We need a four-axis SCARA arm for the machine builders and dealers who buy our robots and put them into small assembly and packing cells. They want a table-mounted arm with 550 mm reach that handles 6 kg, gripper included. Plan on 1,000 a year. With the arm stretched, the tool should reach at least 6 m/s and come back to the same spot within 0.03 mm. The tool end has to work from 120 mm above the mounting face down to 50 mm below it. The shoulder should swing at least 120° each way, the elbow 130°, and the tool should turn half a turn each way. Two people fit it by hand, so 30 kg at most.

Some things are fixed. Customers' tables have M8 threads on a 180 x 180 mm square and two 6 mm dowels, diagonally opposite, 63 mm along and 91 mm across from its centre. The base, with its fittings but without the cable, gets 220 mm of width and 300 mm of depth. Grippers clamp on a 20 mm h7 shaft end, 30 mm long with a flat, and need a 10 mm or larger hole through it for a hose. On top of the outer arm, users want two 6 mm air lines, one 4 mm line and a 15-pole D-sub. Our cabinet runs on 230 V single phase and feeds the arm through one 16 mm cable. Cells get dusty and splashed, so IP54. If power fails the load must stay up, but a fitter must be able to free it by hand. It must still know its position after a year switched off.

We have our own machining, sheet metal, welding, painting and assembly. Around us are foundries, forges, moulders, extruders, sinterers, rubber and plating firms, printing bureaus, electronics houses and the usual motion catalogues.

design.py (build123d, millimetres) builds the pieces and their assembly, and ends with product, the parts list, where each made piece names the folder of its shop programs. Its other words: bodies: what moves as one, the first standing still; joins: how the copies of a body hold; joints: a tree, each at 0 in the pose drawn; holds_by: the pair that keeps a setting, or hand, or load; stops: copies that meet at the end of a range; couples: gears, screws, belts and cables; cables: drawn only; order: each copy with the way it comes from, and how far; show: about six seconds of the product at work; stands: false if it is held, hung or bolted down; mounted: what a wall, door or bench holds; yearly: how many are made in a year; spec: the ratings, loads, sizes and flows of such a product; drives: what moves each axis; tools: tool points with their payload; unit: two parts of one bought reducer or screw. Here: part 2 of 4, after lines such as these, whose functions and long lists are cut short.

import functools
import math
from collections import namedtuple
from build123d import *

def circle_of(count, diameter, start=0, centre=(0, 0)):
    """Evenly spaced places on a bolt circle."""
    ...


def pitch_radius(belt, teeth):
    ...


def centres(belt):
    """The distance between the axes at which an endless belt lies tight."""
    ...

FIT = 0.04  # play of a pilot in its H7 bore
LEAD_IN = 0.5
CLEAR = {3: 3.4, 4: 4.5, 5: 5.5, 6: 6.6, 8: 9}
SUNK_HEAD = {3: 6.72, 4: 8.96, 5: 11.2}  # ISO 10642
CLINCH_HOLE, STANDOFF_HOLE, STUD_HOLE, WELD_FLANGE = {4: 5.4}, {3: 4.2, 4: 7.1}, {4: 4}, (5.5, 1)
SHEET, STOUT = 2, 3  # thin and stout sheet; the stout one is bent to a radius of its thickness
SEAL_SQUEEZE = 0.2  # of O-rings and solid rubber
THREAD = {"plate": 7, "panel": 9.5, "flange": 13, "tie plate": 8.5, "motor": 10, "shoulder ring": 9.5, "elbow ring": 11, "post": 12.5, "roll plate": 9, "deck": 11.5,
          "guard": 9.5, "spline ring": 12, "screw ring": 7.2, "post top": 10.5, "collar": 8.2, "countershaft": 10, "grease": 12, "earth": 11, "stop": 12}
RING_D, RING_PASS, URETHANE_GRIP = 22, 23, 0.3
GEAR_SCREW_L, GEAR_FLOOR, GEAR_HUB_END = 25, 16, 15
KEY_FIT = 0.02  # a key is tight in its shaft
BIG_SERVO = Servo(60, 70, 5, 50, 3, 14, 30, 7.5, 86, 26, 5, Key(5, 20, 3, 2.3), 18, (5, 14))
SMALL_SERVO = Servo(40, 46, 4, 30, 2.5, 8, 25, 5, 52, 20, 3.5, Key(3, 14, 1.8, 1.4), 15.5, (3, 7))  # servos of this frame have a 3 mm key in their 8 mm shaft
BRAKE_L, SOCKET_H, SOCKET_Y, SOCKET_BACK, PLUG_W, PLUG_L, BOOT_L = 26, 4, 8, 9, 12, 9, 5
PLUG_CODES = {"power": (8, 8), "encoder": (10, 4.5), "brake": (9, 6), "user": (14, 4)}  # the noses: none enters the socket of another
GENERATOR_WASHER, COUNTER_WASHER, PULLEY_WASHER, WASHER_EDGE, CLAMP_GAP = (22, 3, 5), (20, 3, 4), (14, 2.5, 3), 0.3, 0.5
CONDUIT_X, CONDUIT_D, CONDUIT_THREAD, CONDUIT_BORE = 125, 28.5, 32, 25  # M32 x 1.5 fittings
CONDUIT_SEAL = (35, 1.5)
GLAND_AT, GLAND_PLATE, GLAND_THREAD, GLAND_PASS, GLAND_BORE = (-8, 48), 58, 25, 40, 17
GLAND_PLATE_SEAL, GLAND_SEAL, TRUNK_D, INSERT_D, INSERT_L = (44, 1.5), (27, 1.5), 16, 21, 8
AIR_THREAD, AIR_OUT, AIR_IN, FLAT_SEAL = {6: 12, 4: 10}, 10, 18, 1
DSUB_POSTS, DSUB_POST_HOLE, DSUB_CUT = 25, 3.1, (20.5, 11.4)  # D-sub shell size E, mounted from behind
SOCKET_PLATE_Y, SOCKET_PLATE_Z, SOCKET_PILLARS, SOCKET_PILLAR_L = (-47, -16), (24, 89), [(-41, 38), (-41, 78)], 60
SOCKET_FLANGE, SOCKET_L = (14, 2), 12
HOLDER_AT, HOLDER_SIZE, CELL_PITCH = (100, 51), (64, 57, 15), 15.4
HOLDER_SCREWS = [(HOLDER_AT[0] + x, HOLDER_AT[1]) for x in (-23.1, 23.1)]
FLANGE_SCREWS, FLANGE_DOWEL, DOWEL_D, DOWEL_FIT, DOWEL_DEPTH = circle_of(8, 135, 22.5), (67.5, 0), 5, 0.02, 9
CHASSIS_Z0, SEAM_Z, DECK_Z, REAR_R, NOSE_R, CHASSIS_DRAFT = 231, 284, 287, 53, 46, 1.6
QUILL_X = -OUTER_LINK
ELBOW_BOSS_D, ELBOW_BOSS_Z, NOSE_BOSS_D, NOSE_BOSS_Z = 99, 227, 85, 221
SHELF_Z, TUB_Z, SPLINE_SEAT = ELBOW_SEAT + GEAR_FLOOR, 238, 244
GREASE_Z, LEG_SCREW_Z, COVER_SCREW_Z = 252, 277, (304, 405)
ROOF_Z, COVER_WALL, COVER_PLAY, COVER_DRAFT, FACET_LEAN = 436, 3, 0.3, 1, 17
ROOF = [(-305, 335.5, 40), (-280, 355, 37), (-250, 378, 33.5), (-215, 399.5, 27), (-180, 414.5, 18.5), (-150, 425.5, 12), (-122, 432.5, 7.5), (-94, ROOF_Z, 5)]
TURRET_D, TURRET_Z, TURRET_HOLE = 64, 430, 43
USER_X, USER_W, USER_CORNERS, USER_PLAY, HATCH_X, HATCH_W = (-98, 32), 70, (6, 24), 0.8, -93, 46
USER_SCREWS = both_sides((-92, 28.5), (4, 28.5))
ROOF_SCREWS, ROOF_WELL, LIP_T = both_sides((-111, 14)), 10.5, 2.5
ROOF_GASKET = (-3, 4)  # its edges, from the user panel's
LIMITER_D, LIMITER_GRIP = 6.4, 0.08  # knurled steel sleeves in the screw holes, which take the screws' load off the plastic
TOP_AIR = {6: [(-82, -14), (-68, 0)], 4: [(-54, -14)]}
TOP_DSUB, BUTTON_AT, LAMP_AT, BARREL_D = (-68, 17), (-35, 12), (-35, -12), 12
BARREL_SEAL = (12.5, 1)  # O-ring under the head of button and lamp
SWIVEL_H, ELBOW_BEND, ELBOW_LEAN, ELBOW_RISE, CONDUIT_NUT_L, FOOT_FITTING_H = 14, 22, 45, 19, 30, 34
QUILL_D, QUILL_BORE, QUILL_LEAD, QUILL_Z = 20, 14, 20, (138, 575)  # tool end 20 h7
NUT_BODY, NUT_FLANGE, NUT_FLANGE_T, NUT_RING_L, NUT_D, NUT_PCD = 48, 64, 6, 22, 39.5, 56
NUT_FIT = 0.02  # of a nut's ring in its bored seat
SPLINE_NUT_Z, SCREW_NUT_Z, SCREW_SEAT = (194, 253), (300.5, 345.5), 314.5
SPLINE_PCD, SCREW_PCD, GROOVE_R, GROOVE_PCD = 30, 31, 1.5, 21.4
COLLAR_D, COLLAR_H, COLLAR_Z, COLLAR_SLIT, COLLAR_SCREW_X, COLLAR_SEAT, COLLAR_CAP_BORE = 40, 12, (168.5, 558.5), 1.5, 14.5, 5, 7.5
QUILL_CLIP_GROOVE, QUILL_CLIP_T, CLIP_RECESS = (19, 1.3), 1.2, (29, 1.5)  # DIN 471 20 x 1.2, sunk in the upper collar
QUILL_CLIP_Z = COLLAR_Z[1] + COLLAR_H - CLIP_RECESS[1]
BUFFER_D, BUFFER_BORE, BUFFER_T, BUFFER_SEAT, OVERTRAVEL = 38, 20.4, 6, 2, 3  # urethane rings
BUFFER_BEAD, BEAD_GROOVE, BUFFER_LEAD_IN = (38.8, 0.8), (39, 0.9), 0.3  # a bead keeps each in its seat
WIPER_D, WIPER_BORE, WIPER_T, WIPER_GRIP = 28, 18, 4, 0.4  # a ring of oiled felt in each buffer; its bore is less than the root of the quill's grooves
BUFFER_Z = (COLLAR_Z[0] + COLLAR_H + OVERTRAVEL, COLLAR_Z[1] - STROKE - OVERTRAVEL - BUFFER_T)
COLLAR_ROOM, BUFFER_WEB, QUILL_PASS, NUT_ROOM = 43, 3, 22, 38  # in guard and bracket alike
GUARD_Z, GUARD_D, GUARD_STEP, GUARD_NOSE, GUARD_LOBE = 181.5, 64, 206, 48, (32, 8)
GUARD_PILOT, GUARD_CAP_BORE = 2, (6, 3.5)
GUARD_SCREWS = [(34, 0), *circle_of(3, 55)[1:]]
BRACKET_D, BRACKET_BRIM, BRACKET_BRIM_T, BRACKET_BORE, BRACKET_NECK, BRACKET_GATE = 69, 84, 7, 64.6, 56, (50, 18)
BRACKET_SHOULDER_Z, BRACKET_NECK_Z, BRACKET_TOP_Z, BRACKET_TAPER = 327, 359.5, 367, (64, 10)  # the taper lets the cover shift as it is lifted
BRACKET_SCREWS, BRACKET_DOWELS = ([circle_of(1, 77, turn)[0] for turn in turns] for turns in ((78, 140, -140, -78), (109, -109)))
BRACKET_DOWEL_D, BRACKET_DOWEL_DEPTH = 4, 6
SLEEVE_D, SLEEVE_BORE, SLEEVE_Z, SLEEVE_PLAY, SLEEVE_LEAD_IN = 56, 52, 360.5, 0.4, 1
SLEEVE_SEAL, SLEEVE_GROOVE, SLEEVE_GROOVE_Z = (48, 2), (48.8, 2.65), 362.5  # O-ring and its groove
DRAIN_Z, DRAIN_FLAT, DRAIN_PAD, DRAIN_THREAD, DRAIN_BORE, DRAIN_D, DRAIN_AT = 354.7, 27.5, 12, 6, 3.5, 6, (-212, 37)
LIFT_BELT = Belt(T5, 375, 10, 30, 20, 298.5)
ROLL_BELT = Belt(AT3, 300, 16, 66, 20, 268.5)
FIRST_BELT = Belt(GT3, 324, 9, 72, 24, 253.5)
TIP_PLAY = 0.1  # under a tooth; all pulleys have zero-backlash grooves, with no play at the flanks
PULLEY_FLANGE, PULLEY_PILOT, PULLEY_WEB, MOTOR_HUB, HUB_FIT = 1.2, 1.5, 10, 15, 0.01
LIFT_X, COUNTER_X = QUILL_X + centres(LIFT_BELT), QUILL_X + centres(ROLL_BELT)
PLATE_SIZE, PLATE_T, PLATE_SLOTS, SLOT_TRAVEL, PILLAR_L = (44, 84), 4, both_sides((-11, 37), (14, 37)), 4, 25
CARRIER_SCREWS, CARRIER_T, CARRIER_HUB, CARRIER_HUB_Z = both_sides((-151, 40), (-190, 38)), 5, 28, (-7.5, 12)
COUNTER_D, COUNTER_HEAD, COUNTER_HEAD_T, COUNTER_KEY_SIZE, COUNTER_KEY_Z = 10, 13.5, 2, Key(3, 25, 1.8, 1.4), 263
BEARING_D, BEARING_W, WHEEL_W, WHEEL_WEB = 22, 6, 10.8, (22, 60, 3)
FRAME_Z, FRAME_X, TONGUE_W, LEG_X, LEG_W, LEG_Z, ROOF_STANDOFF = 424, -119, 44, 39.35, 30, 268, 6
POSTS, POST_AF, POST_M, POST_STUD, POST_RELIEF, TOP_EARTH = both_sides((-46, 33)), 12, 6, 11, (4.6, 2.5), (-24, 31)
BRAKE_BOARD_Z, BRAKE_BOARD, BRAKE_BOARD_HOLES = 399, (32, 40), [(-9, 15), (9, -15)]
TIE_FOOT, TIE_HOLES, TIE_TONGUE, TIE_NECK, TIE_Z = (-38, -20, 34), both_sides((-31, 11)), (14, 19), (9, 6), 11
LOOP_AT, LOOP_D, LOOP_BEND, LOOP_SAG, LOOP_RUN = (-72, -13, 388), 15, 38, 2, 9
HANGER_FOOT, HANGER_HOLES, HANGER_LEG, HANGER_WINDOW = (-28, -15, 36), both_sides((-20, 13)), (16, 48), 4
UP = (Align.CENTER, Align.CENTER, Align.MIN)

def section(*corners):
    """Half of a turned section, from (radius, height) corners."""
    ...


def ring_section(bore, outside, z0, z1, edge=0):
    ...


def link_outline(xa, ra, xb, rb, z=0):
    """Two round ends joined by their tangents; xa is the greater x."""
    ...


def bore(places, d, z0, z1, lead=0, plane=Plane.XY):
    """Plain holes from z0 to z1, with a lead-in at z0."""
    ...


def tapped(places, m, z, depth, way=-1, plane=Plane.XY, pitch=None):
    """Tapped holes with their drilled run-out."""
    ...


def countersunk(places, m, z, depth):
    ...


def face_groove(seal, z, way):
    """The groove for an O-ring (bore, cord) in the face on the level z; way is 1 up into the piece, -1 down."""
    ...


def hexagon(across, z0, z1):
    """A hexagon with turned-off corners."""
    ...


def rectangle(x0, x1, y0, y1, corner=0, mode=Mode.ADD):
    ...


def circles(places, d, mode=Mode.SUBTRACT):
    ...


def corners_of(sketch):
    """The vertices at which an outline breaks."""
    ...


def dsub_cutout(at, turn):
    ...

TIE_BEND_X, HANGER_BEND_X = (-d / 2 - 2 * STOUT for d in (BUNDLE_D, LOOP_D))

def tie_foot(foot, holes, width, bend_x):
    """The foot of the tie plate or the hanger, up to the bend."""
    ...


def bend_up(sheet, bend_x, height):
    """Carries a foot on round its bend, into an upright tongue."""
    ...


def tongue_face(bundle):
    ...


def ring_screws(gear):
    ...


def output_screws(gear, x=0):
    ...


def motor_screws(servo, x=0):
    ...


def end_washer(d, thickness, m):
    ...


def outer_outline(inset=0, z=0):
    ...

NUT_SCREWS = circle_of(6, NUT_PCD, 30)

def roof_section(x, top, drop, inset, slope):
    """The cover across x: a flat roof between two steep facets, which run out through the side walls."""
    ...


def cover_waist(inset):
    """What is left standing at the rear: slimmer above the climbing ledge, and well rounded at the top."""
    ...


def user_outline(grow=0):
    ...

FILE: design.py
ROOF_WELL_Z = FRAME_Z + ROOF_STANDOFF + LIP_T


@functools.cache
def cover_body(inset):
    """The cover as a solid: its outside with no inset, the room inside it with an inset of one wall."""
    rows = [ROOF[0], *ROOF]
    slopes = [(b[1] - a[1]) / (b[0] - a[0]) for a, b in zip(rows, rows[2:])] + [0]
    sections = [roof_section(*row, inset, slope) for row, slope in zip(ROOF, slopes)]
    with BuildPart(mode=Mode.PRIVATE) as body:
        loft(sections)
        loft([sections[-1], roof_section(REAR_R + 7, *ROOF[-1][1:], inset, 0)])
        extrude(outer_outline(inset, SEAM_Z), amount=ROOF_Z - SEAM_Z + 8, dir=(0, 0, 1), taper=COVER_DRAFT, mode=Mode.INTERSECT)
        add(cover_waist(inset), mode=Mode.INTERSECT)
        with BuildPart() as turret:
            with BuildSketch(Plane.XY.offset(TURRET_Z - inset)):
                circles([(QUILL_X, 0)], TURRET_D - 2 * inset, Mode.ADD)
            extrude(amount=-95, taper=-COVER_DRAFT)
            fillet(turret.edges().group_by(Axis.Z)[-1], 1 if inset else 2)
        fillet(body.edges(Select.NEW), 2 + inset)
        if not inset:  # the edge of the nose
            fillet(min((e for e in body.edges() if abs((e @ 0.5).Y) < 0.1 < abs((e @ 0).Y) and (e @ 0.5).Z > SEAM_Z + 1), key=lambda e: (e @ 0.5).X), 2)
        else:  # the lip's flat underside, on which the roof gasket presses
            extrude(user_outline(ROOF_GASKET[1] + 0.5).moved(Pos(0, 0, ROOF_Z - LIP_T)), amount=2, dir=(0, 0, -1), taper=-15)
        wall = LIP_T if inset else 0
        for x, y in ROOF_SCREWS:  # wells for the screws' heads
            with BuildPart(mode=Mode.SUBTRACT) as well:
                with BuildSketch(Plane.XY.offset(ROOF_WELL_Z - wall)):
                    circles([(x, y)], ROOF_WELL + 2 * wall, Mode.ADD)
                extrude(amount=8, taper=-3)
                fillet(well.edges().group_by(Axis.Z)[0], 0.7)
    return body.part


def cover_openings():
    with BuildPart(mode=Mode.PRIVATE) as openings:
        extrude(user_outline(USER_PLAY).moved(Pos(0, 0, ROOF_Z - LIP_T)), amount=LIP_T, taper=-2)
        with BuildSketch(Plane.XY.offset(ROOF_WELL_Z - LIP_T)):
            circles(ROOF_SCREWS, LIMITER_D, Mode.ADD)
        extrude(amount=LIP_T)
        with BuildSketch(Plane.XY.offset(TURRET_Z - COVER_WALL)):
            circles([(QUILL_X, 0)], TURRET_HOLE, Mode.ADD)
        extrude(amount=COVER_WALL, taper=-2)
    return openings.solids()


def make_cover():
    """With four screws out and the swivel turned forward, it lifts off over quill and user panel and hangs on the conduit; no lead is undone."""
    with BuildPart() as cover:
        add(cover_body(0))
        add(cover_body(COVER_WALL), mode=Mode.SUBTRACT)
        add(cover_openings(), mode=Mode.SUBTRACT)
        bore([(0, z) for z in COVER_SCREW_Z], LIMITER_D, REAR_R + 1, REAR_R - 9, plane=Plane.YZ)
    return cover.part


SLEEVE_L = TURRET_Z - COVER_WALL - SLEEVE_Z


def make_turret_sleeve():
    """It hangs in the turret and slides over the nut bracket's O-ring, so that what falls in beside the quill stays out of the arm."""
    a, b, c = SLEEVE_BORE / 2, SLEEVE_D / 2, SLEEVE_LEAD_IN
    with BuildPart() as sleeve:
        revolve(section((a + c, 0), (b, 0), (b, SLEEVE_L), (a, SLEEVE_L), (a, c)), Axis.Z)
    return sleeve.part


def make_user_panel():
    with BuildPart() as panel:
        with BuildSketch():
            add(user_outline())
            circles([(0, 0)], CONDUIT_THREAD + 0.3)
            circles([BUTTON_AT, LAMP_AT], BARREL_D + 0.2)
            for tube, places in TOP_AIR.items():
                circles(places, AIR_THREAD[tube] + 0.3)
            dsub_cutout(TOP_DSUB, 0)
            circles(USER_SCREWS, CLEAR[3])
        extrude(amount=SHEET)
    return panel.part


def make_roof_gasket():
    """A foam strip under the joint of panel and cover. It is 10 high when free, and they squeeze it by 30 and 35%; drawn as fitted"""
    with BuildPart() as gasket:
        with BuildSketch():
            add(user_outline(ROOF_GASKET[1]))
            add(user_outline(ROOF_GASKET[0]), mode=Mode.SUBTRACT)
        extrude(amount=ROOF_Z - SHEET - FRAME_Z - STOUT + 0.5)
    return gasket.part


TOP_TIE_STUDS = [(LOOP_AT[0] + y, LOOP_AT[1] + x) for x, y in HANGER_HOLES]


def frame_outline():
    """The harness bracket's top, up to the bend."""
    with BuildSketch(mode=Mode.PRIVATE) as hatch:
        Circle(HATCH_W / 2)
        rectangle(HATCH_X, 0, -HATCH_W / 2, HATCH_W / 2)
        fillet(hatch.vertices().group_by(Axis.X)[0], 8)
    with BuildSketch(mode=Mode.PRIVATE) as outline:
        add(user_outline(ROOF_GASKET[1]))
        rectangle(FRAME_X, 0, -TONGUE_W / 2, TONGUE_W / 2)
        fillet(corners_of(outline.sketch_local), 4)
        rectangle(0, LEG_X - STOUT, -LEG_W / 2, LEG_W / 2)
        add(hatch.sketch, mode=Mode.SUBTRACT)
        circles(USER_SCREWS, STANDOFF_HOLE[3])
        circles(ROOF_SCREWS, STANDOFF_HOLE[4])
        circles([TOP_EARTH, *TOP_TIE_STUDS], STUD_HOLE[4])
    return outline.sketch


LEG_STANDOFFS = [(0, z) for z in (LEG_SCREW_Z, *COVER_SCREW_Z)]
BRAKE_STANDOFFS = [(-x, BRAKE_BOARD_Z + z) for x, z in BRAKE_BOARD_HOLES]


def make_harness_bracket():
    bend = Axis((LEG_X - STOUT, 0, FRAME_Z - STOUT), (0, 1, 0))
    with BuildPart() as bracket:
        extrude(frame_outline().moved(Pos(0, 0, FRAME_Z)), amount=STOUT)
        revolve(bracket.faces().sort_by(Axis.X)[-1], bend, 90)
        extrude(bracket.faces().sort_by(Axis.Z)[0], amount=FRAME_Z - STOUT - LEG_Z)
        countersunk(POSTS, 4, FRAME_Z + STOUT, STOUT)
        bore(LEG_STANDOFFS, STANDOFF_HOLE[4], LEG_X + STOUT, LEG_X, plane=Plane.YZ)
        bore(BRAKE_STANDOFFS, STANDOFF_HOLE[3], LEG_X + STOUT, LEG_X, plane=Plane.YZ)
    return bracket.part


HANGER_DROP = FRAME_Z - LOOP_AT[2]


def tie_windows(middle):
    """The two windows through which the tie passes the hanger's leg, which runs along x."""
    with BuildSketch(mode=Mode.PRIVATE) as windows:
        for side in (1, -1):
            near = middle + side * TIE_NECK[0] / 2
            rectangle(near, near + side * HANGER_WINDOW, -TIE_NECK[1] / 2, TIE_NECK[1] / 2, 0.5)
    return windows.sketch


def make_tie_hanger():
    """It hangs under the harness bracket, and holds the far end of the leads' loop."""
    with BuildPart() as hanger:
        extrude(tie_foot(HANGER_FOOT, HANGER_HOLES, HANGER_LEG[0], HANGER_BEND_X), amount=STOUT)
        bend_up(hanger, HANGER_BEND_X, HANGER_LEG[1])
        extrude(tongue_face(LOOP_D) * tie_windows(HANGER_DROP), amount=STOUT, mode=Mode.SUBTRACT)
    return hanger.part


POST_L = FRAME_Z - SHELF_Z


def make_post():
    root, relief, r = POST_RELIEF[0] / 2, POST_RELIEF[1], POST_M / 2
    with BuildPart() as post:
        with BuildSketch():
            RegularPolygon(POST_AF / 2, 6, major_radius=False)
        extrude(amount=POST_L)
        revolve(section((0, -POST_STUD), (root, -POST_STUD), (r, r - root - POST_STUD), (r, -relief), (root, -relief), (root, 0), (0, 0)), Axis.Z)
        tapped([(0, 0)], 4, POST_L, THREAD["post top"])
    return post.part


# ---------------------------------------------------------------- quill drives
# The nut bracket's levels above the deck: the ring's seat, the end of its bore, the roof over the nut, the buffer's seat, and the floor of the well
BRACKET_LEVELS = [z - DECK_Z for z in (SCREW_SEAT, SCREW_SEAT + NUT_RING_L - NUT_FLANGE_T + 1, BUFFER_Z[1] - BUFFER_WEB, BUFFER_Z[1], BUFFER_Z[1] + BUFFER_SEAT)]


def bracket_outside():
    """Diameters and levels, from the top down."""
    shoulder, neck, top, spigot = BRACKET_SHOULDER_Z - DECK_Z, BRACKET_NECK_Z - DECK_Z, BRACKET_TOP_Z - DECK_Z, SLEEVE_BORE - SLEEVE_PLAY
    return [(spigot - 2, top), (spigot, top - 1), (spigot, neck), (BRACKET_NECK, neck), (BRACKET_NECK, shoulder), (BRACKET_TAPER[0], shoulder), (BRACKET_D, shoulder - BRACKET_TAPER[1]),
            (BRACKET_D, BRACKET_BRIM_T), (BRACKET_BRIM - 2 * LEAD_IN, BRACKET_BRIM_T), (BRACKET_BRIM, BRACKET_BRIM_T - LEAD_IN)]


def buffer_seat(mouth, floor):
    """A bore that grips a buffer, with the groove for its bead at the floor."""
    bore([(0, 0)], BUFFER_D - URETHANE_GRIP, mouth, floor, BUFFER_LEAD_IN)
    bore([(0, 0)], BEAD_GROOVE[0], floor, floor + math.copysign(BEAD_GROOVE[1], mouth - floor))


def make_nut_bracket():
    """A hat that the screw nut hangs in; z = 0 is the chassis's deck. The well on top holds the upper buffer and drains to the rear."""
    (seat, ring_end, roof, buffer, floor), top, groove = BRACKET_LEVELS, BRACKET_TOP_Z - DECK_Z, SLEEVE_GROOVE_Z - DECK_Z
    axis = [(0, 0)]
    with BuildPart() as bracket:
        revolve(section((0, top), *[(d / 2, z) for d, z in bracket_outside()], (BRACKET_BRIM / 2, 0), (0, 0)), Axis.Z)
        revolve(ring_section(SLEEVE_GROOVE[0], BRACKET_NECK, groove, groove + SLEEVE_GROOVE[1]), Axis.Z, mode=Mode.SUBTRACT)
        bore(axis, BRACKET_BORE, 0, seat, LEAD_IN)
        bore(axis, NUT_BODY, seat, ring_end, LEAD_IN)
        bore(axis, NUT_ROOM, ring_end, roof)
        bore(axis, QUILL_PASS, roof, buffer)
        bore(axis, COLLAR_ROOM, top, floor, LEAD_IN)
        buffer_seat(floor, buffer)
        Box(BRACKET_BRIM, *BRACKET_GATE, align=(Align.MIN, Align.CENTER, Align.MIN), mode=Mode.SUBTRACT)  # gate for the lift belt
        with Locations((DRAIN_FLAT, 0, DRAIN_Z - DECK_Z)):
            Box(2, 20, DRAIN_PAD, align=(Align.MIN, Align.CENTER, Align.CENTER), mode=Mode.SUBTRACT)
        bore([(0, DRAIN_Z - DECK_Z)], DRAIN_THREAD, DRAIN_FLAT, COLLAR_ROOM / 2 - 1, plane=Plane.YZ)
        bore(BRACKET_SCREWS, CLEAR[4], BRACKET_BRIM_T, 0)
        bore(BRACKET_DOWELS, BRACKET_DOWEL_D + DOWEL_FIT, BRACKET_BRIM_T, 0)
        tapped(NUT_SCREWS, 4, seat, THREAD["screw ring"], 1)
    return bracket.part


def guard_outline():
    with BuildSketch(mode=Mode.PRIVATE) as outline:
        add(link_outline(*GUARD_LOBE, 0, GUARD_D / 2).faces())
    return outline.sketch


# The guard's levels from the nose boss: the end of the collar's room, the buffer's seat, and the floor under the nut
GUARD_LEVELS = [BUFFER_Z[0] + BUFFER_T + z - NOSE_BOSS_Z for z in (-BUFFER_SEAT, 0, BUFFER_WEB)]


def make_nut_guard():
    """z = 0 is the face of the nose boss."""
    step, end, c = GUARD_STEP - NOSE_BOSS_Z, GUARD_Z - NOSE_BOSS_Z, LEAD_IN
    (room, buffer, floor), pilot, nose = GUARD_LEVELS, (NUT_BODY - FIT) / 2, GUARD_NOSE / 2
    with BuildPart() as guard:
        extrude(guard_outline(), amount=-step, dir=(0, 0, -1))
        revolve(section((0, end), (nose - c, end), (nose, end + c), (nose, step), (pilot, step), (pilot, GUARD_PILOT - c), (pilot - c, GUARD_PILOT), (0, GUARD_PILOT)), Axis.Z)
        bore([(0, 0)], QUILL_PASS, GUARD_PILOT, end)
        bore([(0, 0)], NUT_ROOM, GUARD_PILOT, floor)
        bore([(0, 0)], COLLAR_ROOM, end, room)
        buffer_seat(room, buffer)
        bore(GUARD_SCREWS, CLEAR[3], step, 0)
        bore(GUARD_SCREWS, GUARD_CAP_BORE[0], step, step + GUARD_CAP_BORE[1])
    return guard.part


def collar_notch():
    """The seat of the clamp screw's head, open to the outside."""
    with BuildSketch(Plane.XZ.offset(COLLAR_SEAT), mode=Mode.PRIVATE) as notch:
        with Locations((COLLAR_SCREW_X + 5, COLLAR_H / 2)):
            SlotCenterToCenter(10, COLLAR_CAP_BORE)
    return notch.sketch


def make_collar():
    across, screw = Plane.XZ, [(COLLAR_SCREW_X, COLLAR_H / 2)]
    with BuildPart() as collar:
        revolve(ring_section(QUILL_D, COLLAR_D, 0, COLLAR_H, LEAD_IN), Axis.Z)
        bore([(0, 0)], CLIP_RECESS[0], COLLAR_H, COLLAR_H - CLIP_RECESS[1])
        Box(COLLAR_D, COLLAR_SLIT, COLLAR_H, align=(Align.MIN, Align.CENTER, Align.MIN), mode=Mode.SUBTRACT)
        tapped(screw, 4, 0, THREAD["collar"], plane=across)
        bore(screw, CLEAR[4], 0, COLLAR_D / 2, plane=across)
        extrude(collar_notch(), amount=COLLAR_D / 2, mode=Mode.SUBTRACT)
    return collar.part


def make_buffer():
    """z = 0 lies on the floor of its seat, which closes the wiper's pocket."""
    a, r, bead, height = BUFFER_BORE / 2, BUFFER_D / 2, BUFFER_BEAD[0] / 2, BUFFER_BEAD[1]
    with BuildPart() as buffer:
        revolve(section((a, 0), (bead - LEAD_IN, 0), (bead, LEAD_IN), (bead, height), (r, height), (r, BUFFER_T), (a, BUFFER_T)), Axis.Z)
        bore([(0, 0)], WIPER_D - WIPER_GRIP, 0, WIPER_T, LEAD_IN)
    return buffer.part


def make_wiper():
    """Drawn free: the quill squeezes it by a fifth, and it swells into the grooves."""
    with BuildPart() as wiper:
        with BuildSketch():
            Circle(WIPER_D / 2)
            Circle(WIPER_BORE / 2, mode=Mode.SUBTRACT)
        extrude(amount=WIPER_T)
    return wiper.part


def tip_radius(belt, teeth):
    return pitch_radius(belt, teeth) - belt.form.land


def toothed(belt, teeth, z, phase=0):
    """A pulley's section, with a groove on the x axis unless phase (in teeth) turns it."""
    form, r = belt.form, tip_radius(belt, teeth)
    mouth, depth, flare = form.root / 2, form.height + TIP_PLAY, (form.root - form.tip) / 2 / form.height
    floor = mouth - flare * depth
    with BuildSketch(Plane.XY.offset(z), mode=Mode.PRIVATE) as wheel:
        Circle(r)
        with PolarLocations(r, teeth, 360 * phase / teeth):
            Polygon((0.1, mouth + flare / 10), (-depth, floor), (-depth, -floor), (0.1, -mouth - flare / 10), align=None, mode=Mode.SUBTRACT)
    return wheel.sketch


def nut_pulley_span(belt, face):
    """Where the teeth begin and end, measured from the nut's face."""
    middle = abs(belt.z - face)
    return middle - belt.width / 2 - 1, middle + belt.width / 2 + 1.5


PULLEY_HUB, PULLEY_BORE, PULLEY_WELL = 44, 21, 39.5
SPLINE_PULLEY_Z, SCREW_PULLEY_Z = nut_pulley_span(ROLL_BELT, SPLINE_NUT_Z[1]), nut_pulley_span(LIFT_BELT, SCREW_NUT_Z[0])


def make_spline_pulley():
    start, end = SPLINE_PULLEY_Z
    with BuildPart() as pulley:
        extrude(toothed(ROLL_BELT, ROLL_BELT.big, start), amount=end - start)
        revolve(ring_section(0, PULLEY_HUB, -PULLEY_PILOT, start), Axis.Z)
        bore([(0, 0)], NUT_D, -PULLEY_PILOT, 0, LEAD_IN)
        bore([(0, 0)], PULLEY_BORE, 0, end)
        bore([(0, 0)], PULLEY_WELL, end, PULLEY_WEB)
        bore(circle_of(4, SPLINE_PCD, 45), CLEAR[4], PULLEY_WEB, 0)
    return pulley.part


def make_screw_pulley():
    """Its teeth reach back over the end of the nut."""
    start, end = SCREW_PULLEY_Z
    with BuildPart() as pulley:
        extrude(toothed(LIFT_BELT, LIFT_BELT.big, start), amount=end - start)
        bore([(0, 0)], NUT_D, start, 0, LEAD_IN)
        bore([(0, 0)], PULLEY_BORE, 0, end)
        bore(circle_of(4, SCREW_PCD, 45), CLEAR[4], end, 0)
    return pulley.part


def make_pulley_washer():
    with BuildPart() as washer:
        add(end_washer(*PULLEY_WASHER))
        countersunk([(0, 0)], PULLEY_WASHER[2], PULLEY_WASHER[1], PULLEY_WASHER[1])
    return washer.part


def slots(places):
    with Locations(*places):
        SlotCenterToCenter(SLOT_TRAVEL, CLEAR[4], mode=Mode.SUBTRACT)


def make_motor_plate():
    with BuildPart() as plate:
        with BuildSketch():
            RectangleRounded(*PLATE_SIZE, 6)
            circles([(0, 0)], SMALL_SERVO.pilot)
            circles(motor_screws(SMALL_SERVO), SMALL_SERVO.screw)
            slots(PLATE_SLOTS)
        extrude(amount=PLATE_T)
    return plate.part


CARRIER_SLOTS = [(x - COUNTER_X, y) for x, y in CARRIER_SCREWS]
BEARING_SEAT = BEARING_D - 0.02  # N7 seat for bearing 6900
CIRCLIP_GROOVE_D, CLIP_GROOVE_W, CLIP_T = 23, 1.1, 1  # DIN 472 22 x 1
CIRCLIP_GROOVES = [CARRIER_HUB_Z[0] + BEARING_W, CARRIER_HUB_Z[1] - BEARING_W - CLIP_GROOVE_W]


def carrier_outline():
    """Hollowed at the rear, to pass the lift motor's pulley."""
    (near, y), (far, y_far), waist = CARRIER_SLOTS[0], CARRIER_SLOTS[-2], CARRIER_HUB / 2 + 2
    half = [(far - 7, y_far + 5), (near + 7, y + 5), (near + 7, y - 10), (waist, 14)]
    with BuildSketch(mode=Mode.PRIVATE) as outline:
        Polygon(*[(x, -y) for x, y in half], *half[::-1], align=None)
        fillet(outline.vertices(), 6.5)
    return outline.sketch


def make_carrier():
    with BuildPart() as carrier:
        with BuildSketch():
            add(carrier_outline())
            slots(CARRIER_SLOTS)
        extrude(amount=CARRIER_T)
        revolve(ring_section(0, CARRIER_HUB, *CARRIER_HUB_Z), Axis.Z)
        for z in CARRIER_HUB_Z:
            bore([(0, 0)], BEARING_SEAT, z, 0, LEAD_IN)
        for z in CIRCLIP_GROOVES:
            bore([(0, 0)], CIRCLIP_GROOVE_D, z, z + CLIP_GROOVE_W)
    return carrier.part


def flanged_half(belt):
    return belt.width / 2 + 0.5 + PULLEY_FLANGE


# One screw draws wheel, pinion, spacer and both inner rings against the countershaft's head; the faces carry the torque, and the key backs them up
WHEEL_Z = ROLL_BELT.z - flanged_half(ROLL_BELT) - WHEEL_W
COUNTER_Z0 = WHEEL_Z + CLAMP_GAP
COUNTER_L, COUNTER_KEY = DECK_Z + CARRIER_HUB_Z[1] - COUNTER_Z0, COUNTER_KEY_Z - COUNTER_Z0
SPACER_BORE, SPACER_L = COUNTER_D + 0.1, CARRIER_HUB_Z[1] - CARRIER_HUB_Z[0] - 2 * BEARING_W


def keyway(key, shaft, z):
    with BuildPart(mode=Mode.PRIVATE) as way:
        with BuildSketch(Plane.YZ.offset(shaft / 2 - key.shaft_depth)):
            with Locations((0, z)):
                SlotOverall(key.length, key.side - KEY_FIT, rotation=90)
        extrude(amount=key.side)
    return way.part


def make_key(key):
    with BuildPart() as bar:
        with BuildSketch():
            SlotOverall(key.length, key.side)
        extrude(amount=key.side)
        chamfer(bar.faces().sort_by(Axis.Z)[0].edges() + bar.faces().sort_by(Axis.Z)[-1].edges(), 0.06 * key.side)
    return bar.part


def key_place(key, shaft, z):
    return Pos(shaft / 2 - key.shaft_depth, 0, z) * Rot(0, 90, 0)

def make_countershaft():
    r, head = COUNTER_D / 2, COUNTER_HEAD / 2
    with BuildPart() as shaft:
        revolve(section((0, 0), (r - LEAD_IN, 0), (r, LEAD_IN), (r, COUNTER_L), (head, COUNTER_L), (head, COUNTER_L + COUNTER_HEAD_T), (0, COUNTER_L + COUNTER_HEAD_T)), Axis.Z)
        tapped([(0, 0)], COUNTER_WASHER[2], 0, THREAD["countershaft"], 1)
        add(keyway(COUNTER_KEY_SIZE, COUNTER_D, COUNTER_KEY), mode=Mode.SUBTRACT)
    return shaft.part


def make_counter_spacer():
    with BuildPart() as spacer:
        revolve(ring_section(SPACER_BORE, COUNTER_HEAD, 0, SPACER_L), Axis.Z)
    return spacer.part


def make_counter_washer():
    return end_washer(*COUNTER_WASHER)


# ---------------------------------------------------------------- bought drive parts
def gear_seal(gear, outer):
    """Bore, cord and level of the O-ring in the reducer's fixed or its output face."""
    return (gear.ring_pcd - 12, 1.5, 0.55) if outer else (gear.out_pcd - gear.screw - 5, 1, gear.length - 0.4)


def seal_groove(gear, outer):
    d, cord, _ = gear_seal(gear, outer)
    z = 0 if outer else gear.length - 0.8 * cord
    revolve(ring_section(d - 0.3 * cord, d + 2.4 * cord, z, z + 0.8 * cord), Axis.Z, mode=Mode.SUBTRACT)


def make_flexspline(gear):
    r, rim, end = gear.teeth_d / 2, (gear.od - FIT) / 2, gear.length - 2
    land = gear_seal(gear, True)[0] / 2 - 1.5
    with BuildPart() as hat:
        revolve(section((r - 0.6, 1.2), (land, 1.2), (land, 0), (rim - LEAD_IN, 0), (rim, LEAD_IN), (rim, 3), (land, 3), (land, 1.8), (r - 0.1, 1.8), (r - 0.1, end - 11),
                        (r + 0.2, end - 11), (r + 0.2, end), (r - 0.6, end)), Axis.Z)
        seal_groove(gear, True)
        bore(ring_screws(gear), CLEAR[gear.screw], 3, 0)
    return hat.part


def make_bearing_ring(gear):
    """The outer ring of the reducer's crossed roller bearing."""
    r, rim, race = gear.out_d / 2 + 0.05, (gear.od - FIT) / 2, gear.ring / 2 + 2
    with BuildPart() as ring:
        revolve(section((r, 3), (rim, 3), (rim, gear.ring), (r, gear.ring), (r, race + 3.1), (r + 3.1, race), (r, race - 3.1)), Axis.Z)
        bore(ring_screws(gear), CLEAR[gear.screw], gear.ring, 3)
    return ring.part


def make_circular_spline(gear):
    """The circular spline on the bearing's inner ring, with the rollers drawn as one rib."""
    r, teeth, race, top = (gear.out_d - FIT) / 2, gear.teeth_d / 2 + 0.25, gear.ring / 2 + 2, gear.length
    with BuildPart() as ring:
        revolve(section((teeth + 1.5, 4), (r, 4), (r, race - 3), (r + 3, race), (r, race + 3), (r, top - LEAD_IN), (r - LEAD_IN, top), (teeth, top), (teeth, top - 13), (teeth + 1.5, top - 13)), Axis.Z)
        seal_groove(gear, False)
        bore(output_screws(gear), gear.screw, top, top - 10)
    return ring.part


def hub_keyway(key, shaft, z0, z1):
    with Locations((0, 0, z0)):
        Box(shaft / 2 + key.hub_depth, key.side + 0.02, z1 - z0, align=(Align.MIN, Align.CENTER, Align.MIN), mode=Mode.SUBTRACT)


def make_wave_generator(gear):
    """The cam in its thin ball bearing, on a keyed hub."""
    r, top, start, well = gear.teeth_d / 2 - 0.65, gear.length - 2, BIG_SERVO.collar - GEAR_FLOOR, GENERATOR_WASHER[0] / 2 + 1
    with BuildPart() as cam:
        revolve(section((0, start), (14, start), (14, GEAR_HUB_END - 3), (r - 7, GEAR_HUB_END - 3), (r - 7, top - 9), (r, top - 9), (r, top), (r - 1.5, top), (r - 1.5, top - 1), (r - 5.5, top - 1),
                        (r - 5.5, top), (well, top), (well, GEAR_HUB_END), (0, GEAR_HUB_END)), Axis.Z)
        bore([(0, 0)], BIG_SERVO.shaft + HUB_FIT, start, GEAR_HUB_END, LEAD_IN)
        hub_keyway(BIG_SERVO.key, BIG_SERVO.shaft, start, GEAR_HUB_END)
    return cam.part


def servo_section(servo, z):
    with BuildSketch(Plane.XY.offset(z), mode=Mode.PRIVATE) as shape:
        Rectangle(servo.side, servo.side)
        with PolarLocations(servo.pcd / 2 + 10, 4, 45):
            SlotCenterToCenter(20, servo.screw * 2 + 1, mode=Mode.SUBTRACT)
    return shape.sketch


def plug_nose(code, grow=0):
    """The keyed outline that a plug and its socket share."""
    x, y = (size / 2 + grow for size in PLUG_CODES[code])
    return Face(Wire.make_polygon([(-x, -y), (x, -y), (x, y - 2), (x - 2, y), (-x, y)]))


def socket_place(servo, y, z):
    """An angled plug leads toward the tail of an arm motor; a quill motor has its sockets in a row, and they lead sideways."""
    y, lead = (y, (0, 0, -1)) if servo is BIG_SERVO else (-0.8 * SOCKET_Y, (0, 1, 0))
    return Plane((servo.side / 2 + SOCKET_H, y, z), x_dir=lead, z_dir=(1, 0, 0)).location


def socket(place, code):
    with Locations(place):
        Box(PLUG_W, PLUG_W, SOCKET_H, align=(Align.CENTER, Align.CENTER, Align.MAX))
    extrude(plug_nose(code).moved(place), amount=-SOCKET_H, mode=Mode.SUBTRACT)


def power_socket(servo):
    return socket_place(servo, -SOCKET_Y, SOCKET_BACK - servo.body)


def brake_socket(servo):
    return socket_place(servo, 0, -servo.body - BRAKE_L / 2)


def encoder_socket(servo, brake=0):
    return socket_place(servo, SOCKET_Y, -servo.body - brake - servo.encoder / 2)


def make_servo_stator(servo):
    r, bearing = servo.side / 4 + 0.4, servo.side / 5
    with BuildPart() as stator:
        with BuildSketch():
            RectangleRounded(servo.side, servo.side, servo.screw)
            circles(motor_screws(servo), CLEAR[servo.screw])
        extrude(amount=-servo.flange)
        extrude(servo_section(servo, -servo.flange), amount=servo.flange - servo.body)
        revolve(ring_section(0, servo.pilot - FIT, -1, servo.pilot_h, 0.3), Axis.Z)
        neck = servo.shaft / 2 + 1.55
        revolve(section((0, servo.pilot_h), (neck, servo.pilot_h), (neck, -3), (bearing, -3), (bearing, -11), (r, -11), (r, 11 - servo.body), (bearing, 11 - servo.body),
                        (bearing, 3 - servo.body), (4.2, 3 - servo.body), (4.2, -servo.body), (0, -servo.body)), Axis.Z, mode=Mode.SUBTRACT)
        socket(power_socket(servo), "power")
    return stator.part


def make_servo_rotor(servo, brake=0):
    """Shaft, bearings, magnets, brake disc and code disc."""
    shaft, r, bearing, tail = servo.shaft / 2, servo.side / 4, servo.side / 5 - 0.04, -servo.body
    collar, code, (m, depth) = servo.collar, tail - brake - 6, servo.end_thread
    disc = [(4, tail - 4), (14, tail - 4), (14, tail - 7), (4, tail - 7)] if brake else []
    with BuildPart() as rotor:
        revolve(section((0, servo.shaft_l), (shaft - LEAD_IN, servo.shaft_l), (shaft, servo.shaft_l - LEAD_IN), (shaft, collar), (shaft + 1.5, collar), (shaft + 1.5, -3.04), (bearing, -3.04), (bearing, -11),
                        (shaft + 1.5, -11), (shaft + 1.5, -15), (r, -15), (r, tail + 15), (shaft + 1.5, tail + 15), (shaft + 1.5, tail + 11), (bearing, tail + 11), (bearing, tail + 3.04), (4, tail + 3.04),
                        *disc, (4, code), (r + 2, code), (r + 2, code - 1), (0, code - 1)), Axis.Z)
        add(keyway(servo.key, servo.shaft, servo.key_z), mode=Mode.SUBTRACT)
        bore([(0, 0)], m, servo.shaft_l, servo.shaft_l - depth)
    return rotor.part


def make_servo_brake(servo):
    with BuildPart() as brake:
        extrude(servo_section(servo, -servo.body), amount=-BRAKE_L)
        bore([(0, 0)], 8.4, -servo.body, -servo.body - BRAKE_L)
        bore([(0, 0)], 29, -servo.body - 3.9, -servo.body - 7.1)
        socket(brake_socket(servo), "brake")
    return brake.part


def make_servo_encoder(servo, brake=0):
    face = -servo.body - brake
    with BuildPart() as encoder:
        extrude(servo_section(servo, face), amount=-servo.encoder)
        bore([(0, 0)], servo.side / 2 + 6, face, face - 10)
        socket(encoder_socket(servo, brake), "encoder")
    return encoder.part


def make_plug(code, angled=False):
    with BuildPart() as plug:
        Box(*((17, 8.5) if code == "user" else (PLUG_W, PLUG_W)), PLUG_L, align=UP)
        fillet(plug.edges().filter_by(Axis.Z), 1.5)
        extrude(plug_nose(code, 0.02), amount=0.5 - SOCKET_H)
        with Locations(Pos(PLUG_W / 2, 0, PLUG_L / 2) * Rot(0, 90, 0) if angled else Pos(0, 0, PLUG_L)):
            Cone(4, 3.2, BOOT_L, align=UP)
    return plug.part


def make_panel_socket(code):
    """It snaps into a square hole; z = 0 is the plate's face."""
    (flange, height), side = SOCKET_FLANGE, PLUG_W / 2
    with BuildPart() as body:
        Box(flange, flange, height, align=UP)
        Box(PLUG_W, PLUG_W, SOCKET_L, align=(Align.CENTER, Align.CENTER, Align.MAX))
        with BuildSketch(Plane.XZ):  # latches
            Polygon((-side - 0.5, -SHEET), (-side, -SHEET - 4), (side, -SHEET - 4), (side + 0.5, -SHEET), align=None)
        extrude(amount=2, both=True)
        extrude(plug_nose(code).moved(Pos(0, 0, height)), amount=-SOCKET_H, mode=Mode.SUBTRACT)
    return body.part


def make_quill():
    r, length = QUILL_D / 2, QUILL_Z[1] - QUILL_Z[0]
    with BuildPart() as quill:
        revolve(ring_section(QUILL_BORE, QUILL_D, 0, length, 0.6), Axis.Z)
        with BuildSketch(Plane.XZ) as ball:
            with Locations((GROOVE_PCD / 2 + 0.2, 0)):
                Circle(GROOVE_R)
        turn = sweep(ball.sketch, Edge.make_helix(QUILL_LEAD, QUILL_LEAD, r), is_frenet=True, mode=Mode.PRIVATE)
        for z in range(50, length, QUILL_LEAD):
            add(turn.moved(Pos(0, 0, z) * Rot(0, 0, 45)), mode=Mode.SUBTRACT)
        bore(circle_of(4, GROOVE_PCD, 45), 2 * GROOVE_R, length, 32)
        revolve(ring_section(QUILL_CLIP_GROOVE[0], QUILL_D + 1, QUILL_CLIP_Z - QUILL_Z[0], QUILL_CLIP_Z - QUILL_Z[0] + QUILL_CLIP_GROOVE[1]), Axis.Z, mode=Mode.SUBTRACT)
        with Locations((0, 1 - r, 10)):  # flat for the tool's set screw
            Box(QUILL_D, 2, 11, align=(Align.CENTER, Align.MAX, Align.MIN), mode=Mode.SUBTRACT)
    return quill.part


def make_nut_ring():
    """The flanged outer ring of a nut's support bearing; the flange lies above z = 0 and the body below."""
    a, body, flange, end = NUT_D / 2 + 0.05, (NUT_BODY - NUT_FIT) / 2, (NUT_FLANGE - FIT) / 2, NUT_FLANGE_T - NUT_RING_L
    with BuildPart() as ring:
        revolve(section((a, end), (body - LEAD_IN, end), (body, end + LEAD_IN), (body, 0), (flange, 0), (flange, NUT_FLANGE_T), (a, NUT_FLANGE_T), (a, 2), (a + 1.5, 0.5), (a + 1.5, -10.5), (a, -12)), Axis.Z)
        bore(NUT_SCREWS, CLEAR[4], NUT_FLANGE_T, 0)
    return ring.part


def rotary_nut(face, end, pcd):
    """A nut in the frame of its ring, with the pulley's face up."""
    r, a, waist = (NUT_D - FIT) / 2, QUILL_D / 2 + 0.04, NUT_FLANGE_T - NUT_RING_L
    with BuildPart(mode=Mode.PRIVATE) as nut:
        revolve(section((a, end), (18, end), (18, waist), (r, waist), (r, -12), (r + 1.5, -10.5), (r + 1.5, 0.5), (r, 2), (r, face - 0.3), (r - 0.3, face), (a, face)), Axis.Z)
        bore(circle_of(4, pcd, 45), 4, face, face - 8)
    return nut.part


def make_spline_nut():
    face, end = SPLINE_NUT_Z[1] - SPLINE_SEAT, SPLINE_NUT_Z[0] - SPLINE_SEAT
    with BuildPart() as nut:
        add(rotary_nut(face, end, SPLINE_PCD))
        with BuildSketch(Plane.XY.offset(end + 5)):  # rows of balls
            circles(circle_of(4, GROOVE_PCD, 45), 2 * GROOVE_R - 0.08, Mode.ADD)
        extrude(amount=face - end - 15)
    return nut.part


def make_screw_nut():
    return rotary_nut(SCREW_SEAT - SCREW_NUT_Z[0], SCREW_SEAT - SCREW_NUT_Z[1], SCREW_PCD)


def make_belt(belt):
    """Round a large pulley at the origin and a small one on +x."""
    form, span = belt.form, centres(belt)
    big, small = pitch_radius(belt, belt.big), pitch_radius(belt, belt.small)
    lean = math.asin((big - small) / span)
    wrap, run = big * (math.pi / 2 + lean), span * math.cos(lean)

    def place(s, out):  # s along the pitch line from the far side of the large pulley
        s %= belt.length
        side, s = (1, s) if s <= belt.length / 2 else (-1, belt.length - s)
        if s < wrap:
            return -(big + out) * math.cos(s / big), side * (big + out) * math.sin(s / big)
        if s < wrap + run:
            return (big + out) * math.sin(lean) + (s - wrap) * math.cos(lean), side * ((big + out) * math.cos(lean) - (s - wrap) * math.sin(lean))
        turn = (belt.length / 2 - s) / small
        return span + (small + out) * math.cos(turn), side * (small + out) * math.sin(turn)

    land, tip = 0.02 - form.land, -form.land - form.height
    tooth = [(-form.root / 2, land), (-form.tip / 2, tip), (form.tip / 2, tip), (form.root / 2, land)]
    with BuildPart() as loop:
        with BuildSketch(Plane.XY.offset(-belt.width / 2)):
            add(link_outline(span, small + form.back, 0, big + form.back))
            Polygon(*[place(k * form.pitch + s, out) for k in range(belt.length // form.pitch) for s, out in tooth][::-1], align=None, mode=Mode.SUBTRACT)
        extrude(amount=belt.width)
    return loop.part


def flanged_pulley(belt, hub, z0, z1, key, shaft):
    """z = 0 is the middle of the belt; the keyed hub runs from z0 to z1."""
    half, phase = flanged_half(belt), belt.length // belt.form.pitch % 2 / 2
    with BuildPart() as pulley:
        extrude(toothed(belt, belt.small, PULLEY_FLANGE - half, phase), amount=2 * (half - PULLEY_FLANGE))
        for z in (-half, half - PULLEY_FLANGE):
            revolve(ring_section(0, 2 * tip_radius(belt, belt.small) + 4.5, z, z + PULLEY_FLANGE), Axis.Z)
        revolve(ring_section(0, hub, z0, z1), Axis.Z)
        bore([(0, 0)], shaft + HUB_FIT, z1, z0, 0.3)
        hub_keyway(key, shaft, z0, z1)
    return pulley.part


def make_motor_pulley(belt, face):
    """Its hub stands on the shaft's collar and ends just past the shaft, under the washer."""
    return flanged_pulley(belt, MOTOR_HUB, face - SMALL_SERVO.shaft_l - CLAMP_GAP - belt.z, face - SMALL_SERVO.collar - belt.z, SMALL_SERVO.key, SMALL_SERVO.shaft)


def make_counter_pinion():
    return flanged_pulley(ROLL_BELT, COUNTER_HEAD, -flanged_half(ROLL_BELT), DECK_Z + CARRIER_HUB_Z[0] - ROLL_BELT.z, COUNTER_KEY_SIZE, COUNTER_D)


def make_counter_wheel():
    hub, rim, depth = WHEEL_WEB
    with BuildPart() as wheel:
        extrude(toothed(FIRST_BELT, FIRST_BELT.big, 0), amount=WHEEL_W)
        for z in (0, WHEEL_W - depth):
            revolve(ring_section(hub, rim, z, z + depth), Axis.Z, mode=Mode.SUBTRACT)
        bore([(0, 0)], COUNTER_D + HUB_FIT, WHEEL_W, 0, 0.3)
        hub_keyway(COUNTER_KEY_SIZE, COUNTER_D, 0, WHEEL_W)
    return wheel.part


# ---------------------------------------------------------------- bought fittings
def conduit_nut(z):
    """The ribbed cap that grips the conduit, with its collar; it ends 30 above z."""
    end = z + CONDUIT_NUT_L
    with BuildPart(mode=Mode.PRIVATE) as nut:
        revolve(section((0, z), (23, z), (23, z + 3), (18.5, z + 3), (18.5, z + 5), (22.5, z + 5), (22.5, end - 3), (21.5, end - 1), (19.5, end), (0, end)), Axis.Z)
        bore(circle_of(12, 48, 15), 5.5, end, z + 11)
        bore([(0, 0)], CONDUIT_D + 0.6, end, z - 0)
    return nut.part


def make_conduit_foot():
    collar = FOOT_FITTING_H - CONDUIT_NUT_L
    with BuildPart() as foot:
        revolve(section((0, -12), (15.2, -12), (16, -11.2), (16, 0), (25, 0), (25, 1.5), (20, 1.5), (20, collar), (0, collar)), Axis.Z)
        add(conduit_nut(collar))
        bore([(0, 0)], CONDUIT_BORE, -12, collar, 1)
        face_groove(CONDUIT_SEAL, 0, 1)
    return foot.part


def make_swivel_base():
    with BuildPart() as base:
        revolve(section((0, -11), (15.2, -11), (16, -10.2), (16, 0), (25, 0), (25, 2), (23.3, 2), (23.3, SWIVEL_H - 1), (22.3, SWIVEL_H), (0, SWIVEL_H)), Axis.Z)
        revolve(section((0, 4), (19.05, 4), (19.05, 9), (16.55, 9), (16.55, SWIVEL_H), (0, SWIVEL_H)), Axis.Z, mode=Mode.SUBTRACT)
        bore([(0, 0)], CONDUIT_BORE, -11, 4, 1)
        face_groove(CONDUIT_SEAL, 0, 1)
    return base.part


ELBOW_MOUTH = Pos(ELBOW_BEND, 0, ELBOW_RISE) * Rot(0, ELBOW_LEAN, 0) * Pos(-ELBOW_BEND, 0, 0)


def make_swivel_elbow():
    a = CONDUIT_BORE / 2
    with BuildPart() as elbow:
        revolve(section((a, 4.05), (19, 4.05), (19, 8.95), (16.5, 8.95), (16.5, ELBOW_RISE), (a, ELBOW_RISE)), Axis.Z)
        revolve(elbow.faces().sort_by(Axis.Z)[-1], Axis((ELBOW_BEND, 0, ELBOW_RISE), (0, 1, 0)), ELBOW_LEAN)
        add(conduit_nut(0).moved(ELBOW_MOUTH))
    return elbow.part


def make_thin_nut(m, across, height):
    with BuildPart() as nut:
        add(hexagon(across, 0, height))
        bore([(0, 0)], m, height, 0)
    return nut.part


GLAND_H, GLAND_IN, INSERT_Z = 27, 11, 13


def make_gland():
    with BuildPart() as gland:
        revolve(section((0, -GLAND_IN), (11.8, -GLAND_IN), (12.5, 0.7 - GLAND_IN), (12.5, 0), (16.4, 0), (16.4, 2), (13, 2), (13, 9), (0, 9)), Axis.Z)
        add([hexagon(29, 0, 6), hexagon(29, 8, 20)])
        with BuildPart() as dome:
            revolve(ring_section(0, 29, 19, GLAND_H), Axis.Z)
            fillet(dome.edges().group_by(Axis.Z)[-1], 5.5)
        bore([(0, 0)], GLAND_BORE, GLAND_H, -GLAND_IN)
        bore([(0, 0)], INSERT_D, INSERT_Z, INSERT_Z + INSERT_L)
        face_groove(GLAND_SEAL, 0, 1)
    return gland.part


def make_gland_insert():
    """The gland's sealing ring, as its dome nut squeezes it onto the cabinet's cable"""
    return plain_ring(TRUNK_D, INSERT_D + 1, 0, INSERT_L)


def make_cable_tie(bundle):
    """Closed round a bundle and the neck of the tie plate or the hanger, with its tail cut off."""
    r, back, strap, width = bundle / 2, Vector(-bundle / 2 - STOUT, TIE_NECK[0] / 2), 1.3, 4.8
    touch = (back.normalized() * r).rotate(Axis.Z, -math.degrees(math.acos(r / back.length)))
    with BuildPart() as tie:
        with BuildSketch(mode=Mode.PRIVATE) as inside:
            Circle(r)
            Polygon((back.X, -back.Y), (touch.X, -touch.Y), (touch.X, touch.Y), (back.X, back.Y), align=None)
        with BuildSketch():
            offset(inside.sketch, strap)
            add(inside.sketch, mode=Mode.SUBTRACT)
        extrude(amount=width / 2, both=True)
        with Locations((back.X - 0.5, 0)):
            Box(5.6, 8, 7.9, align=(Align.MAX, Align.CENTER, Align.CENTER))
    return tie.part


BARB_THREAD_L, BARB_HEX_H, BARB_L = 4, 3, 10


def make_drain_barb():
    with BuildPart() as barb:
        revolve(section((0, -BARB_THREAD_L), (DRAIN_THREAD / 2, -BARB_THREAD_L), (DRAIN_THREAD / 2, BARB_HEX_H), (2.2, BARB_HEX_H), (2.2, BARB_L - 3), (2.5, BARB_L - 3), (2, BARB_L), (0, BARB_L)), Axis.Z)
        add(hexagon(8, 0, BARB_HEX_H))
        bore([(0, 0)], DRAIN_BORE, BARB_L, -BARB_THREAD_L)
    return barb.part


def make_air_fitting(tube):
    m = AIR_THREAD[tube]
    with BuildPart() as fitting:
        revolve(section((0, -AIR_IN), (m / 2 - 1, -AIR_IN), (m / 2 - 1, 3 - AIR_IN), (m / 2, 4 - AIR_IN), (m / 2, FLAT_SEAL), (m / 2 - 0.5, FLAT_SEAL), (m / 2 - 0.5, AIR_OUT - 2.5), (tube / 2 + 1, AIR_OUT - 2.5),
                        (tube / 2 + 1, AIR_OUT - 1.5), (m / 2, AIR_OUT - 1.5), (m / 2, AIR_OUT), (0, AIR_OUT)), Axis.Z)
        add(hexagon(m + 2, FLAT_SEAL, 5))
        bore([(0, 0)], tube - 1.5, AIR_OUT, -AIR_IN)
        bore([(0, 0)], tube, AIR_OUT, -1)
        bore([(0, 0)], tube + 0.1, -AIR_IN, -6)
    return fitting.part


def make_air_seal(tube):
    return plain_ring(AIR_THREAD[tube], AIR_THREAD[tube] + 2.5, 0, FLAT_SEAL / (1 - SEAL_SQUEEZE))


def make_air_plug(tube):
    r = tube / 2
    with BuildPart() as plug:
        revolve(section((0, -1), (r - 0.4, -1), (r, -0.6), (r, AIR_OUT + 8), (r + 0.8, AIR_OUT + 8.5), (r + 0.8, AIR_OUT + 14), (r, AIR_OUT + 15), (0, AIR_OUT + 15)), Axis.Z)
    return plug.part


DSUB_BACK, DSUB_FRAME = 10, (38, 17)
DSUB_PLUG = Pos(0, 0, -DSUB_BACK) * Rot(180, 0, 0)


def dsub_band(outer, inner, z):
    """A band round the sealed socket's frame, so far in from its edge."""
    with BuildSketch(Plane.XY.offset(z), mode=Mode.PRIVATE) as band:
        for inset, mode in ((outer, Mode.ADD), (inner, Mode.SUBTRACT)):
            RectangleRounded(DSUB_FRAME[0] - 2 * inset, DSUB_FRAME[1] - 2 * inset, 3.5 - inset, mode=mode)
    return band.sketch


def make_dsub_seal():
    with BuildPart() as seal:
        extrude(dsub_band(1, 2.1, -FLAT_SEAL), amount=FLAT_SEAL / (1 - SEAL_SQUEEZE))
    return seal.part


def make_dsub():
    """Mounted from behind: z = 0 is the panel's inner face."""
    with BuildPart() as plug:
        with BuildSketch():
            RectangleRounded(*DSUB_FRAME, 3.5)
        extrude(amount=-5)
        bore(circle_of(2, DSUB_POSTS), 3, 0, -4)
        extrude(dsub_band(0.75, 2.35, 0), amount=-FLAT_SEAL, mode=Mode.SUBTRACT)
        with BuildSketch() as shell:
            Trapezoid(17, 8, 80)
            fillet(shell.vertices(), 2)
        extrude(amount=5.5)
        Box(18, 10, DSUB_BACK, align=(Align.CENTER, Align.CENTER, Align.MAX))
        extrude(plug_nose("user").moved(DSUB_PLUG), amount=-SOCKET_H, mode=Mode.SUBTRACT)
        bore([(2.29 * (k - 2) + (0.57 if row else -0.57), 1.98 * y) for row, y in ((0, 1), (1, 0), (0, -1)) for k in range(5)], 1, 5.5, 2)
    return plug.part


PILLAR_THREAD = 10


def make_pillar(m, across, length, stud):
    with BuildPart() as pillar:
        add(hexagon(across, 0, length))
        revolve(ring_section(0, m, -stud, 0), Axis.Z)
        bore([(0, 0)], m, length, length - min(PILLAR_THREAD, length - 1))
    return pillar.part


def make_socket_pillar():
    across = 7
    with BuildPart() as pillar:
        with BuildSketch():
            RegularPolygon(across / 2, 6, major_radius=False, rotation=30)
        extrude(amount=SOCKET_PILLAR_L)
        revolve(ring_section(0, 1.18 * across, 0, SOCKET_PILLAR_L, 0.08 * across), Axis.Z, mode=Mode.INTERSECT)
        bore([(0, 0)], 4, 0, PILLAR_THREAD)
        bore([(0, 0)], 4, SOCKET_PILLAR_L, SOCKET_PILLAR_L - PILLAR_THREAD)
    return pillar.part


BARREL_HEAD, BARREL_NUT, BARREL_HEAD_H, BARREL_THREAD_L, BARREL_L, TAG_L, TAG_X, BUTTON_D, BUTTON_TRAVEL = 16, 14, 1.5, 12, 18, 5, 2.5, 9, 1.5
DOWN = (Align.CENTER, Align.CENTER, Align.MAX)


def make_barrel():
    """The threaded body of a sealed 12 mm push button or lamp, with two solder tags."""
    with BuildPart() as body:
        Cylinder(BARREL_HEAD / 2, BARREL_HEAD_H, align=UP)
        chamfer(body.edges().sort_by(Axis.Z)[-1], 0.5)
        face_groove(BARREL_SEAL, 0, 1)
        Cylinder(BARREL_D / 2, BARREL_THREAD_L, align=DOWN)
        Cylinder(BARREL_D / 2 - 1, BARREL_L, align=DOWN)
        with Locations((-TAG_X, 0, -BARREL_L), (TAG_X, 0, -BARREL_L)):
            Box(0.5, 2.2, TAG_L, align=DOWN)
            with Locations(Location((0, 0, 2 - TAG_L), (0, 90, 0))):
                Cylinder(0.6, 1, mode=Mode.SUBTRACT)
    return body.part


def make_button_body():
    with BuildPart() as body:
        add(make_barrel())
        bore([(0, 0)], BUTTON_D + 0.2, BARREL_HEAD_H, BARREL_HEAD_H - 2.6 - BUTTON_TRAVEL)
    return body.part


def make_button():
    with BuildPart() as button:
        with Locations((0, 0, BARREL_HEAD_H - 2.5)):
            Cylinder(BUTTON_D / 2, 2.8, align=UP)
        fillet(button.edges().sort_by(Axis.Z)[-1], 0.25)
    return button.part


def make_button_nut():
    with BuildPart() as nut:
        with BuildSketch(Plane.XY.offset(-SHEET)):
            RegularPolygon(BARREL_NUT / 2, 6, major_radius=False)
            Circle(BARREL_D / 2 + 0.04, mode=Mode.SUBTRACT)
        extrude(amount=-3)
    return nut.part


def make_lamp():
    with BuildPart() as lamp:
        add(make_barrel())
        with Locations((0, 0, BARREL_HEAD_H)):
            Cone(BUTTON_D / 2, 2, 0.6, align=UP)
    return lamp.part


def cell_places():
    return [(CELL_PITCH * (k - 1.5), 0) for k in range(4)]


def make_cell_holder():
    w, h, t = HOLDER_SIZE
    with BuildPart() as holder:
        Box(w, h, t, align=UP)
        with Locations(*[(x, 0, 3) for x, _ in cell_places()]):
            Box(14.26, 50.3, t, align=UP, mode=Mode.SUBTRACT)
        countersunk([(x - HOLDER_AT[0], 0) for x, _ in HOLDER_SCREWS], 3, 3, 3)
    return holder.part


def make_cell():
    with BuildPart() as cell:
        revolve(ring_section(0, 14.3, 0, 49.1, 0.4), Axis.Z)
        revolve(ring_section(0, 5.1, 49.1, 50.3), Axis.Z)
    return cell.part


LUG_T, LUG_L = 0.8, 14


def make_earth_lug():
    with BuildPart() as lug:
        with BuildSketch():
            Circle(4)
            rectangle(0, LUG_L, -2, 2)
            circles([(0, 0)], 4.3)
        extrude(amount=LUG_T)
        with Locations((LUG_L - 3, 0, 2)):
            Cylinder(1.9, 6, rotation=(0, 90, 0))
    return lug.part


# ---------------------------------------------------------------- standard parts
def screw_body(head, m, length, key, top, depth):
    with BuildPart() as screw:
        revolve(section((0, -length), (0.39 * m, -length), (m / 2, 0.11 * m - length), *head, (0, top)), Axis.Z)
        with BuildSketch(Plane.XY.offset(top)):
            RegularPolygon(key / 2, 6, major_radius=False)
        extrude(amount=-depth, mode=Mode.SUBTRACT)
    return screw.part


@functools.cache
def cap_screw(m, length):
    r, key = {3: (2.75, 2.5), 4: (3.5, 3), 5: (4.25, 4), 6: (5, 5)}[m]
    return screw_body([(m / 2, 0), (r, 0), (r, 0.9 * m), (r - 0.09 * m, m)], m, length, key, m, 0.55 * m)


@functools.cache
def button_screw(m, length):
    return screw_body([(m / 2, 0), (0.95 * m, 0), (0.95 * m, 0.08 * m), (0.86 * m, 0.22 * m), (0.66 * m, 0.42 * m), (0.39 * m, 0.55 * m)], m, length, {3: 2, 4: 2.5}[m], 0.55 * m, 0.33 * m)


@functools.cache
def sunk_screw(m, length):
    r = SUNK_HEAD[m] / 2
    return screw_body([(m / 2, m / 2 - r), (r, 0)], m, length, {3: 2, 4: 2.5, 5: 3}[m], 0, 0.37 * m)


WASHER_T = 0.8


def washer_screw(length):
    """M4, with a captive washer; the length is taken from under the head."""
    with BuildPart() as screw:
        add(cap_screw(4, length).moved(Pos(0, 0, WASHER_T)))
        revolve(ring_section(0, 9, 0, WASHER_T), Axis.Z)
    return screw.part


SPRING_WASHER = (7.6, 0.9)


def earth_screw(length):
    """M4, with a captive spring washer over a plain one, which doesn't turn on the lug."""
    with BuildPart() as screw:
        add(cap_screw(4, length).moved(Pos(0, 0, WASHER_T + SPRING_WASHER[1])))
        revolve(ring_section(0, SPRING_WASHER[0], WASHER_T, WASHER_T + SPRING_WASHER[1]), Axis.Z)
        revolve(ring_section(0, 9, 0, WASHER_T), Axis.Z)
    return screw.part


EARTH_NUT_Z = (1, 4.2)


def earth_nut():
    """M4, with a captive conical spring washer, which is drawn pressed flat"""
    with BuildPart() as nut:
        add(hexagon(7, *EARTH_NUT_Z))
        revolve(ring_section(0, 9, 0, EARTH_NUT_Z[0]), Axis.Z)
        bore([(0, 0)], 4, 0, EARTH_NUT_Z[1])
    return nut.part


def plain_ring(bore_d, outside, z0, z1, edge=0):
    with BuildPart() as ring:
        revolve(ring_section(bore_d, outside, z0, z1, edge), Axis.Z)
    return ring.part


def clinch_nut():
    with BuildPart() as nut:
        revolve(section((2, -0.9), (2.7, -0.9), (2.7, 0), (3.95, 0), (3.95, 2), (2.6, 2), (2.6, 10), (0, 10), (0, 7), (2, 7)), Axis.Z)
    return nut.part


def weld_stud(flange=WELD_FLANGE[0]):
    with BuildPart() as stud:
        revolve(ring_section(0, flange, 0, WELD_FLANGE[1]), Axis.Z)
        revolve(ring_section(0, 4, 0, 10, 0.3), Axis.Z)
    return stud.part


def flange_nut():
    """DIN 6923 M4; the teeth under its flange are left out"""
    with BuildPart() as nut:
        add(make_thin_nut(4, 7, 4.6))
        revolve(section((2, 0), (5, 0), (5, 0.8), (3.4, 1.5), (2, 1.5)), Axis.Z)
    return nut.part


def o_ring(d, cord):
    with BuildPart() as ring:
        Torus((d + cord) / 2, cord / 2)
    return ring.part


def in_groove(seal, way):
    return Pos(0, 0, way * seal[1] * (1 - SEAL_SQUEEZE) / 2)
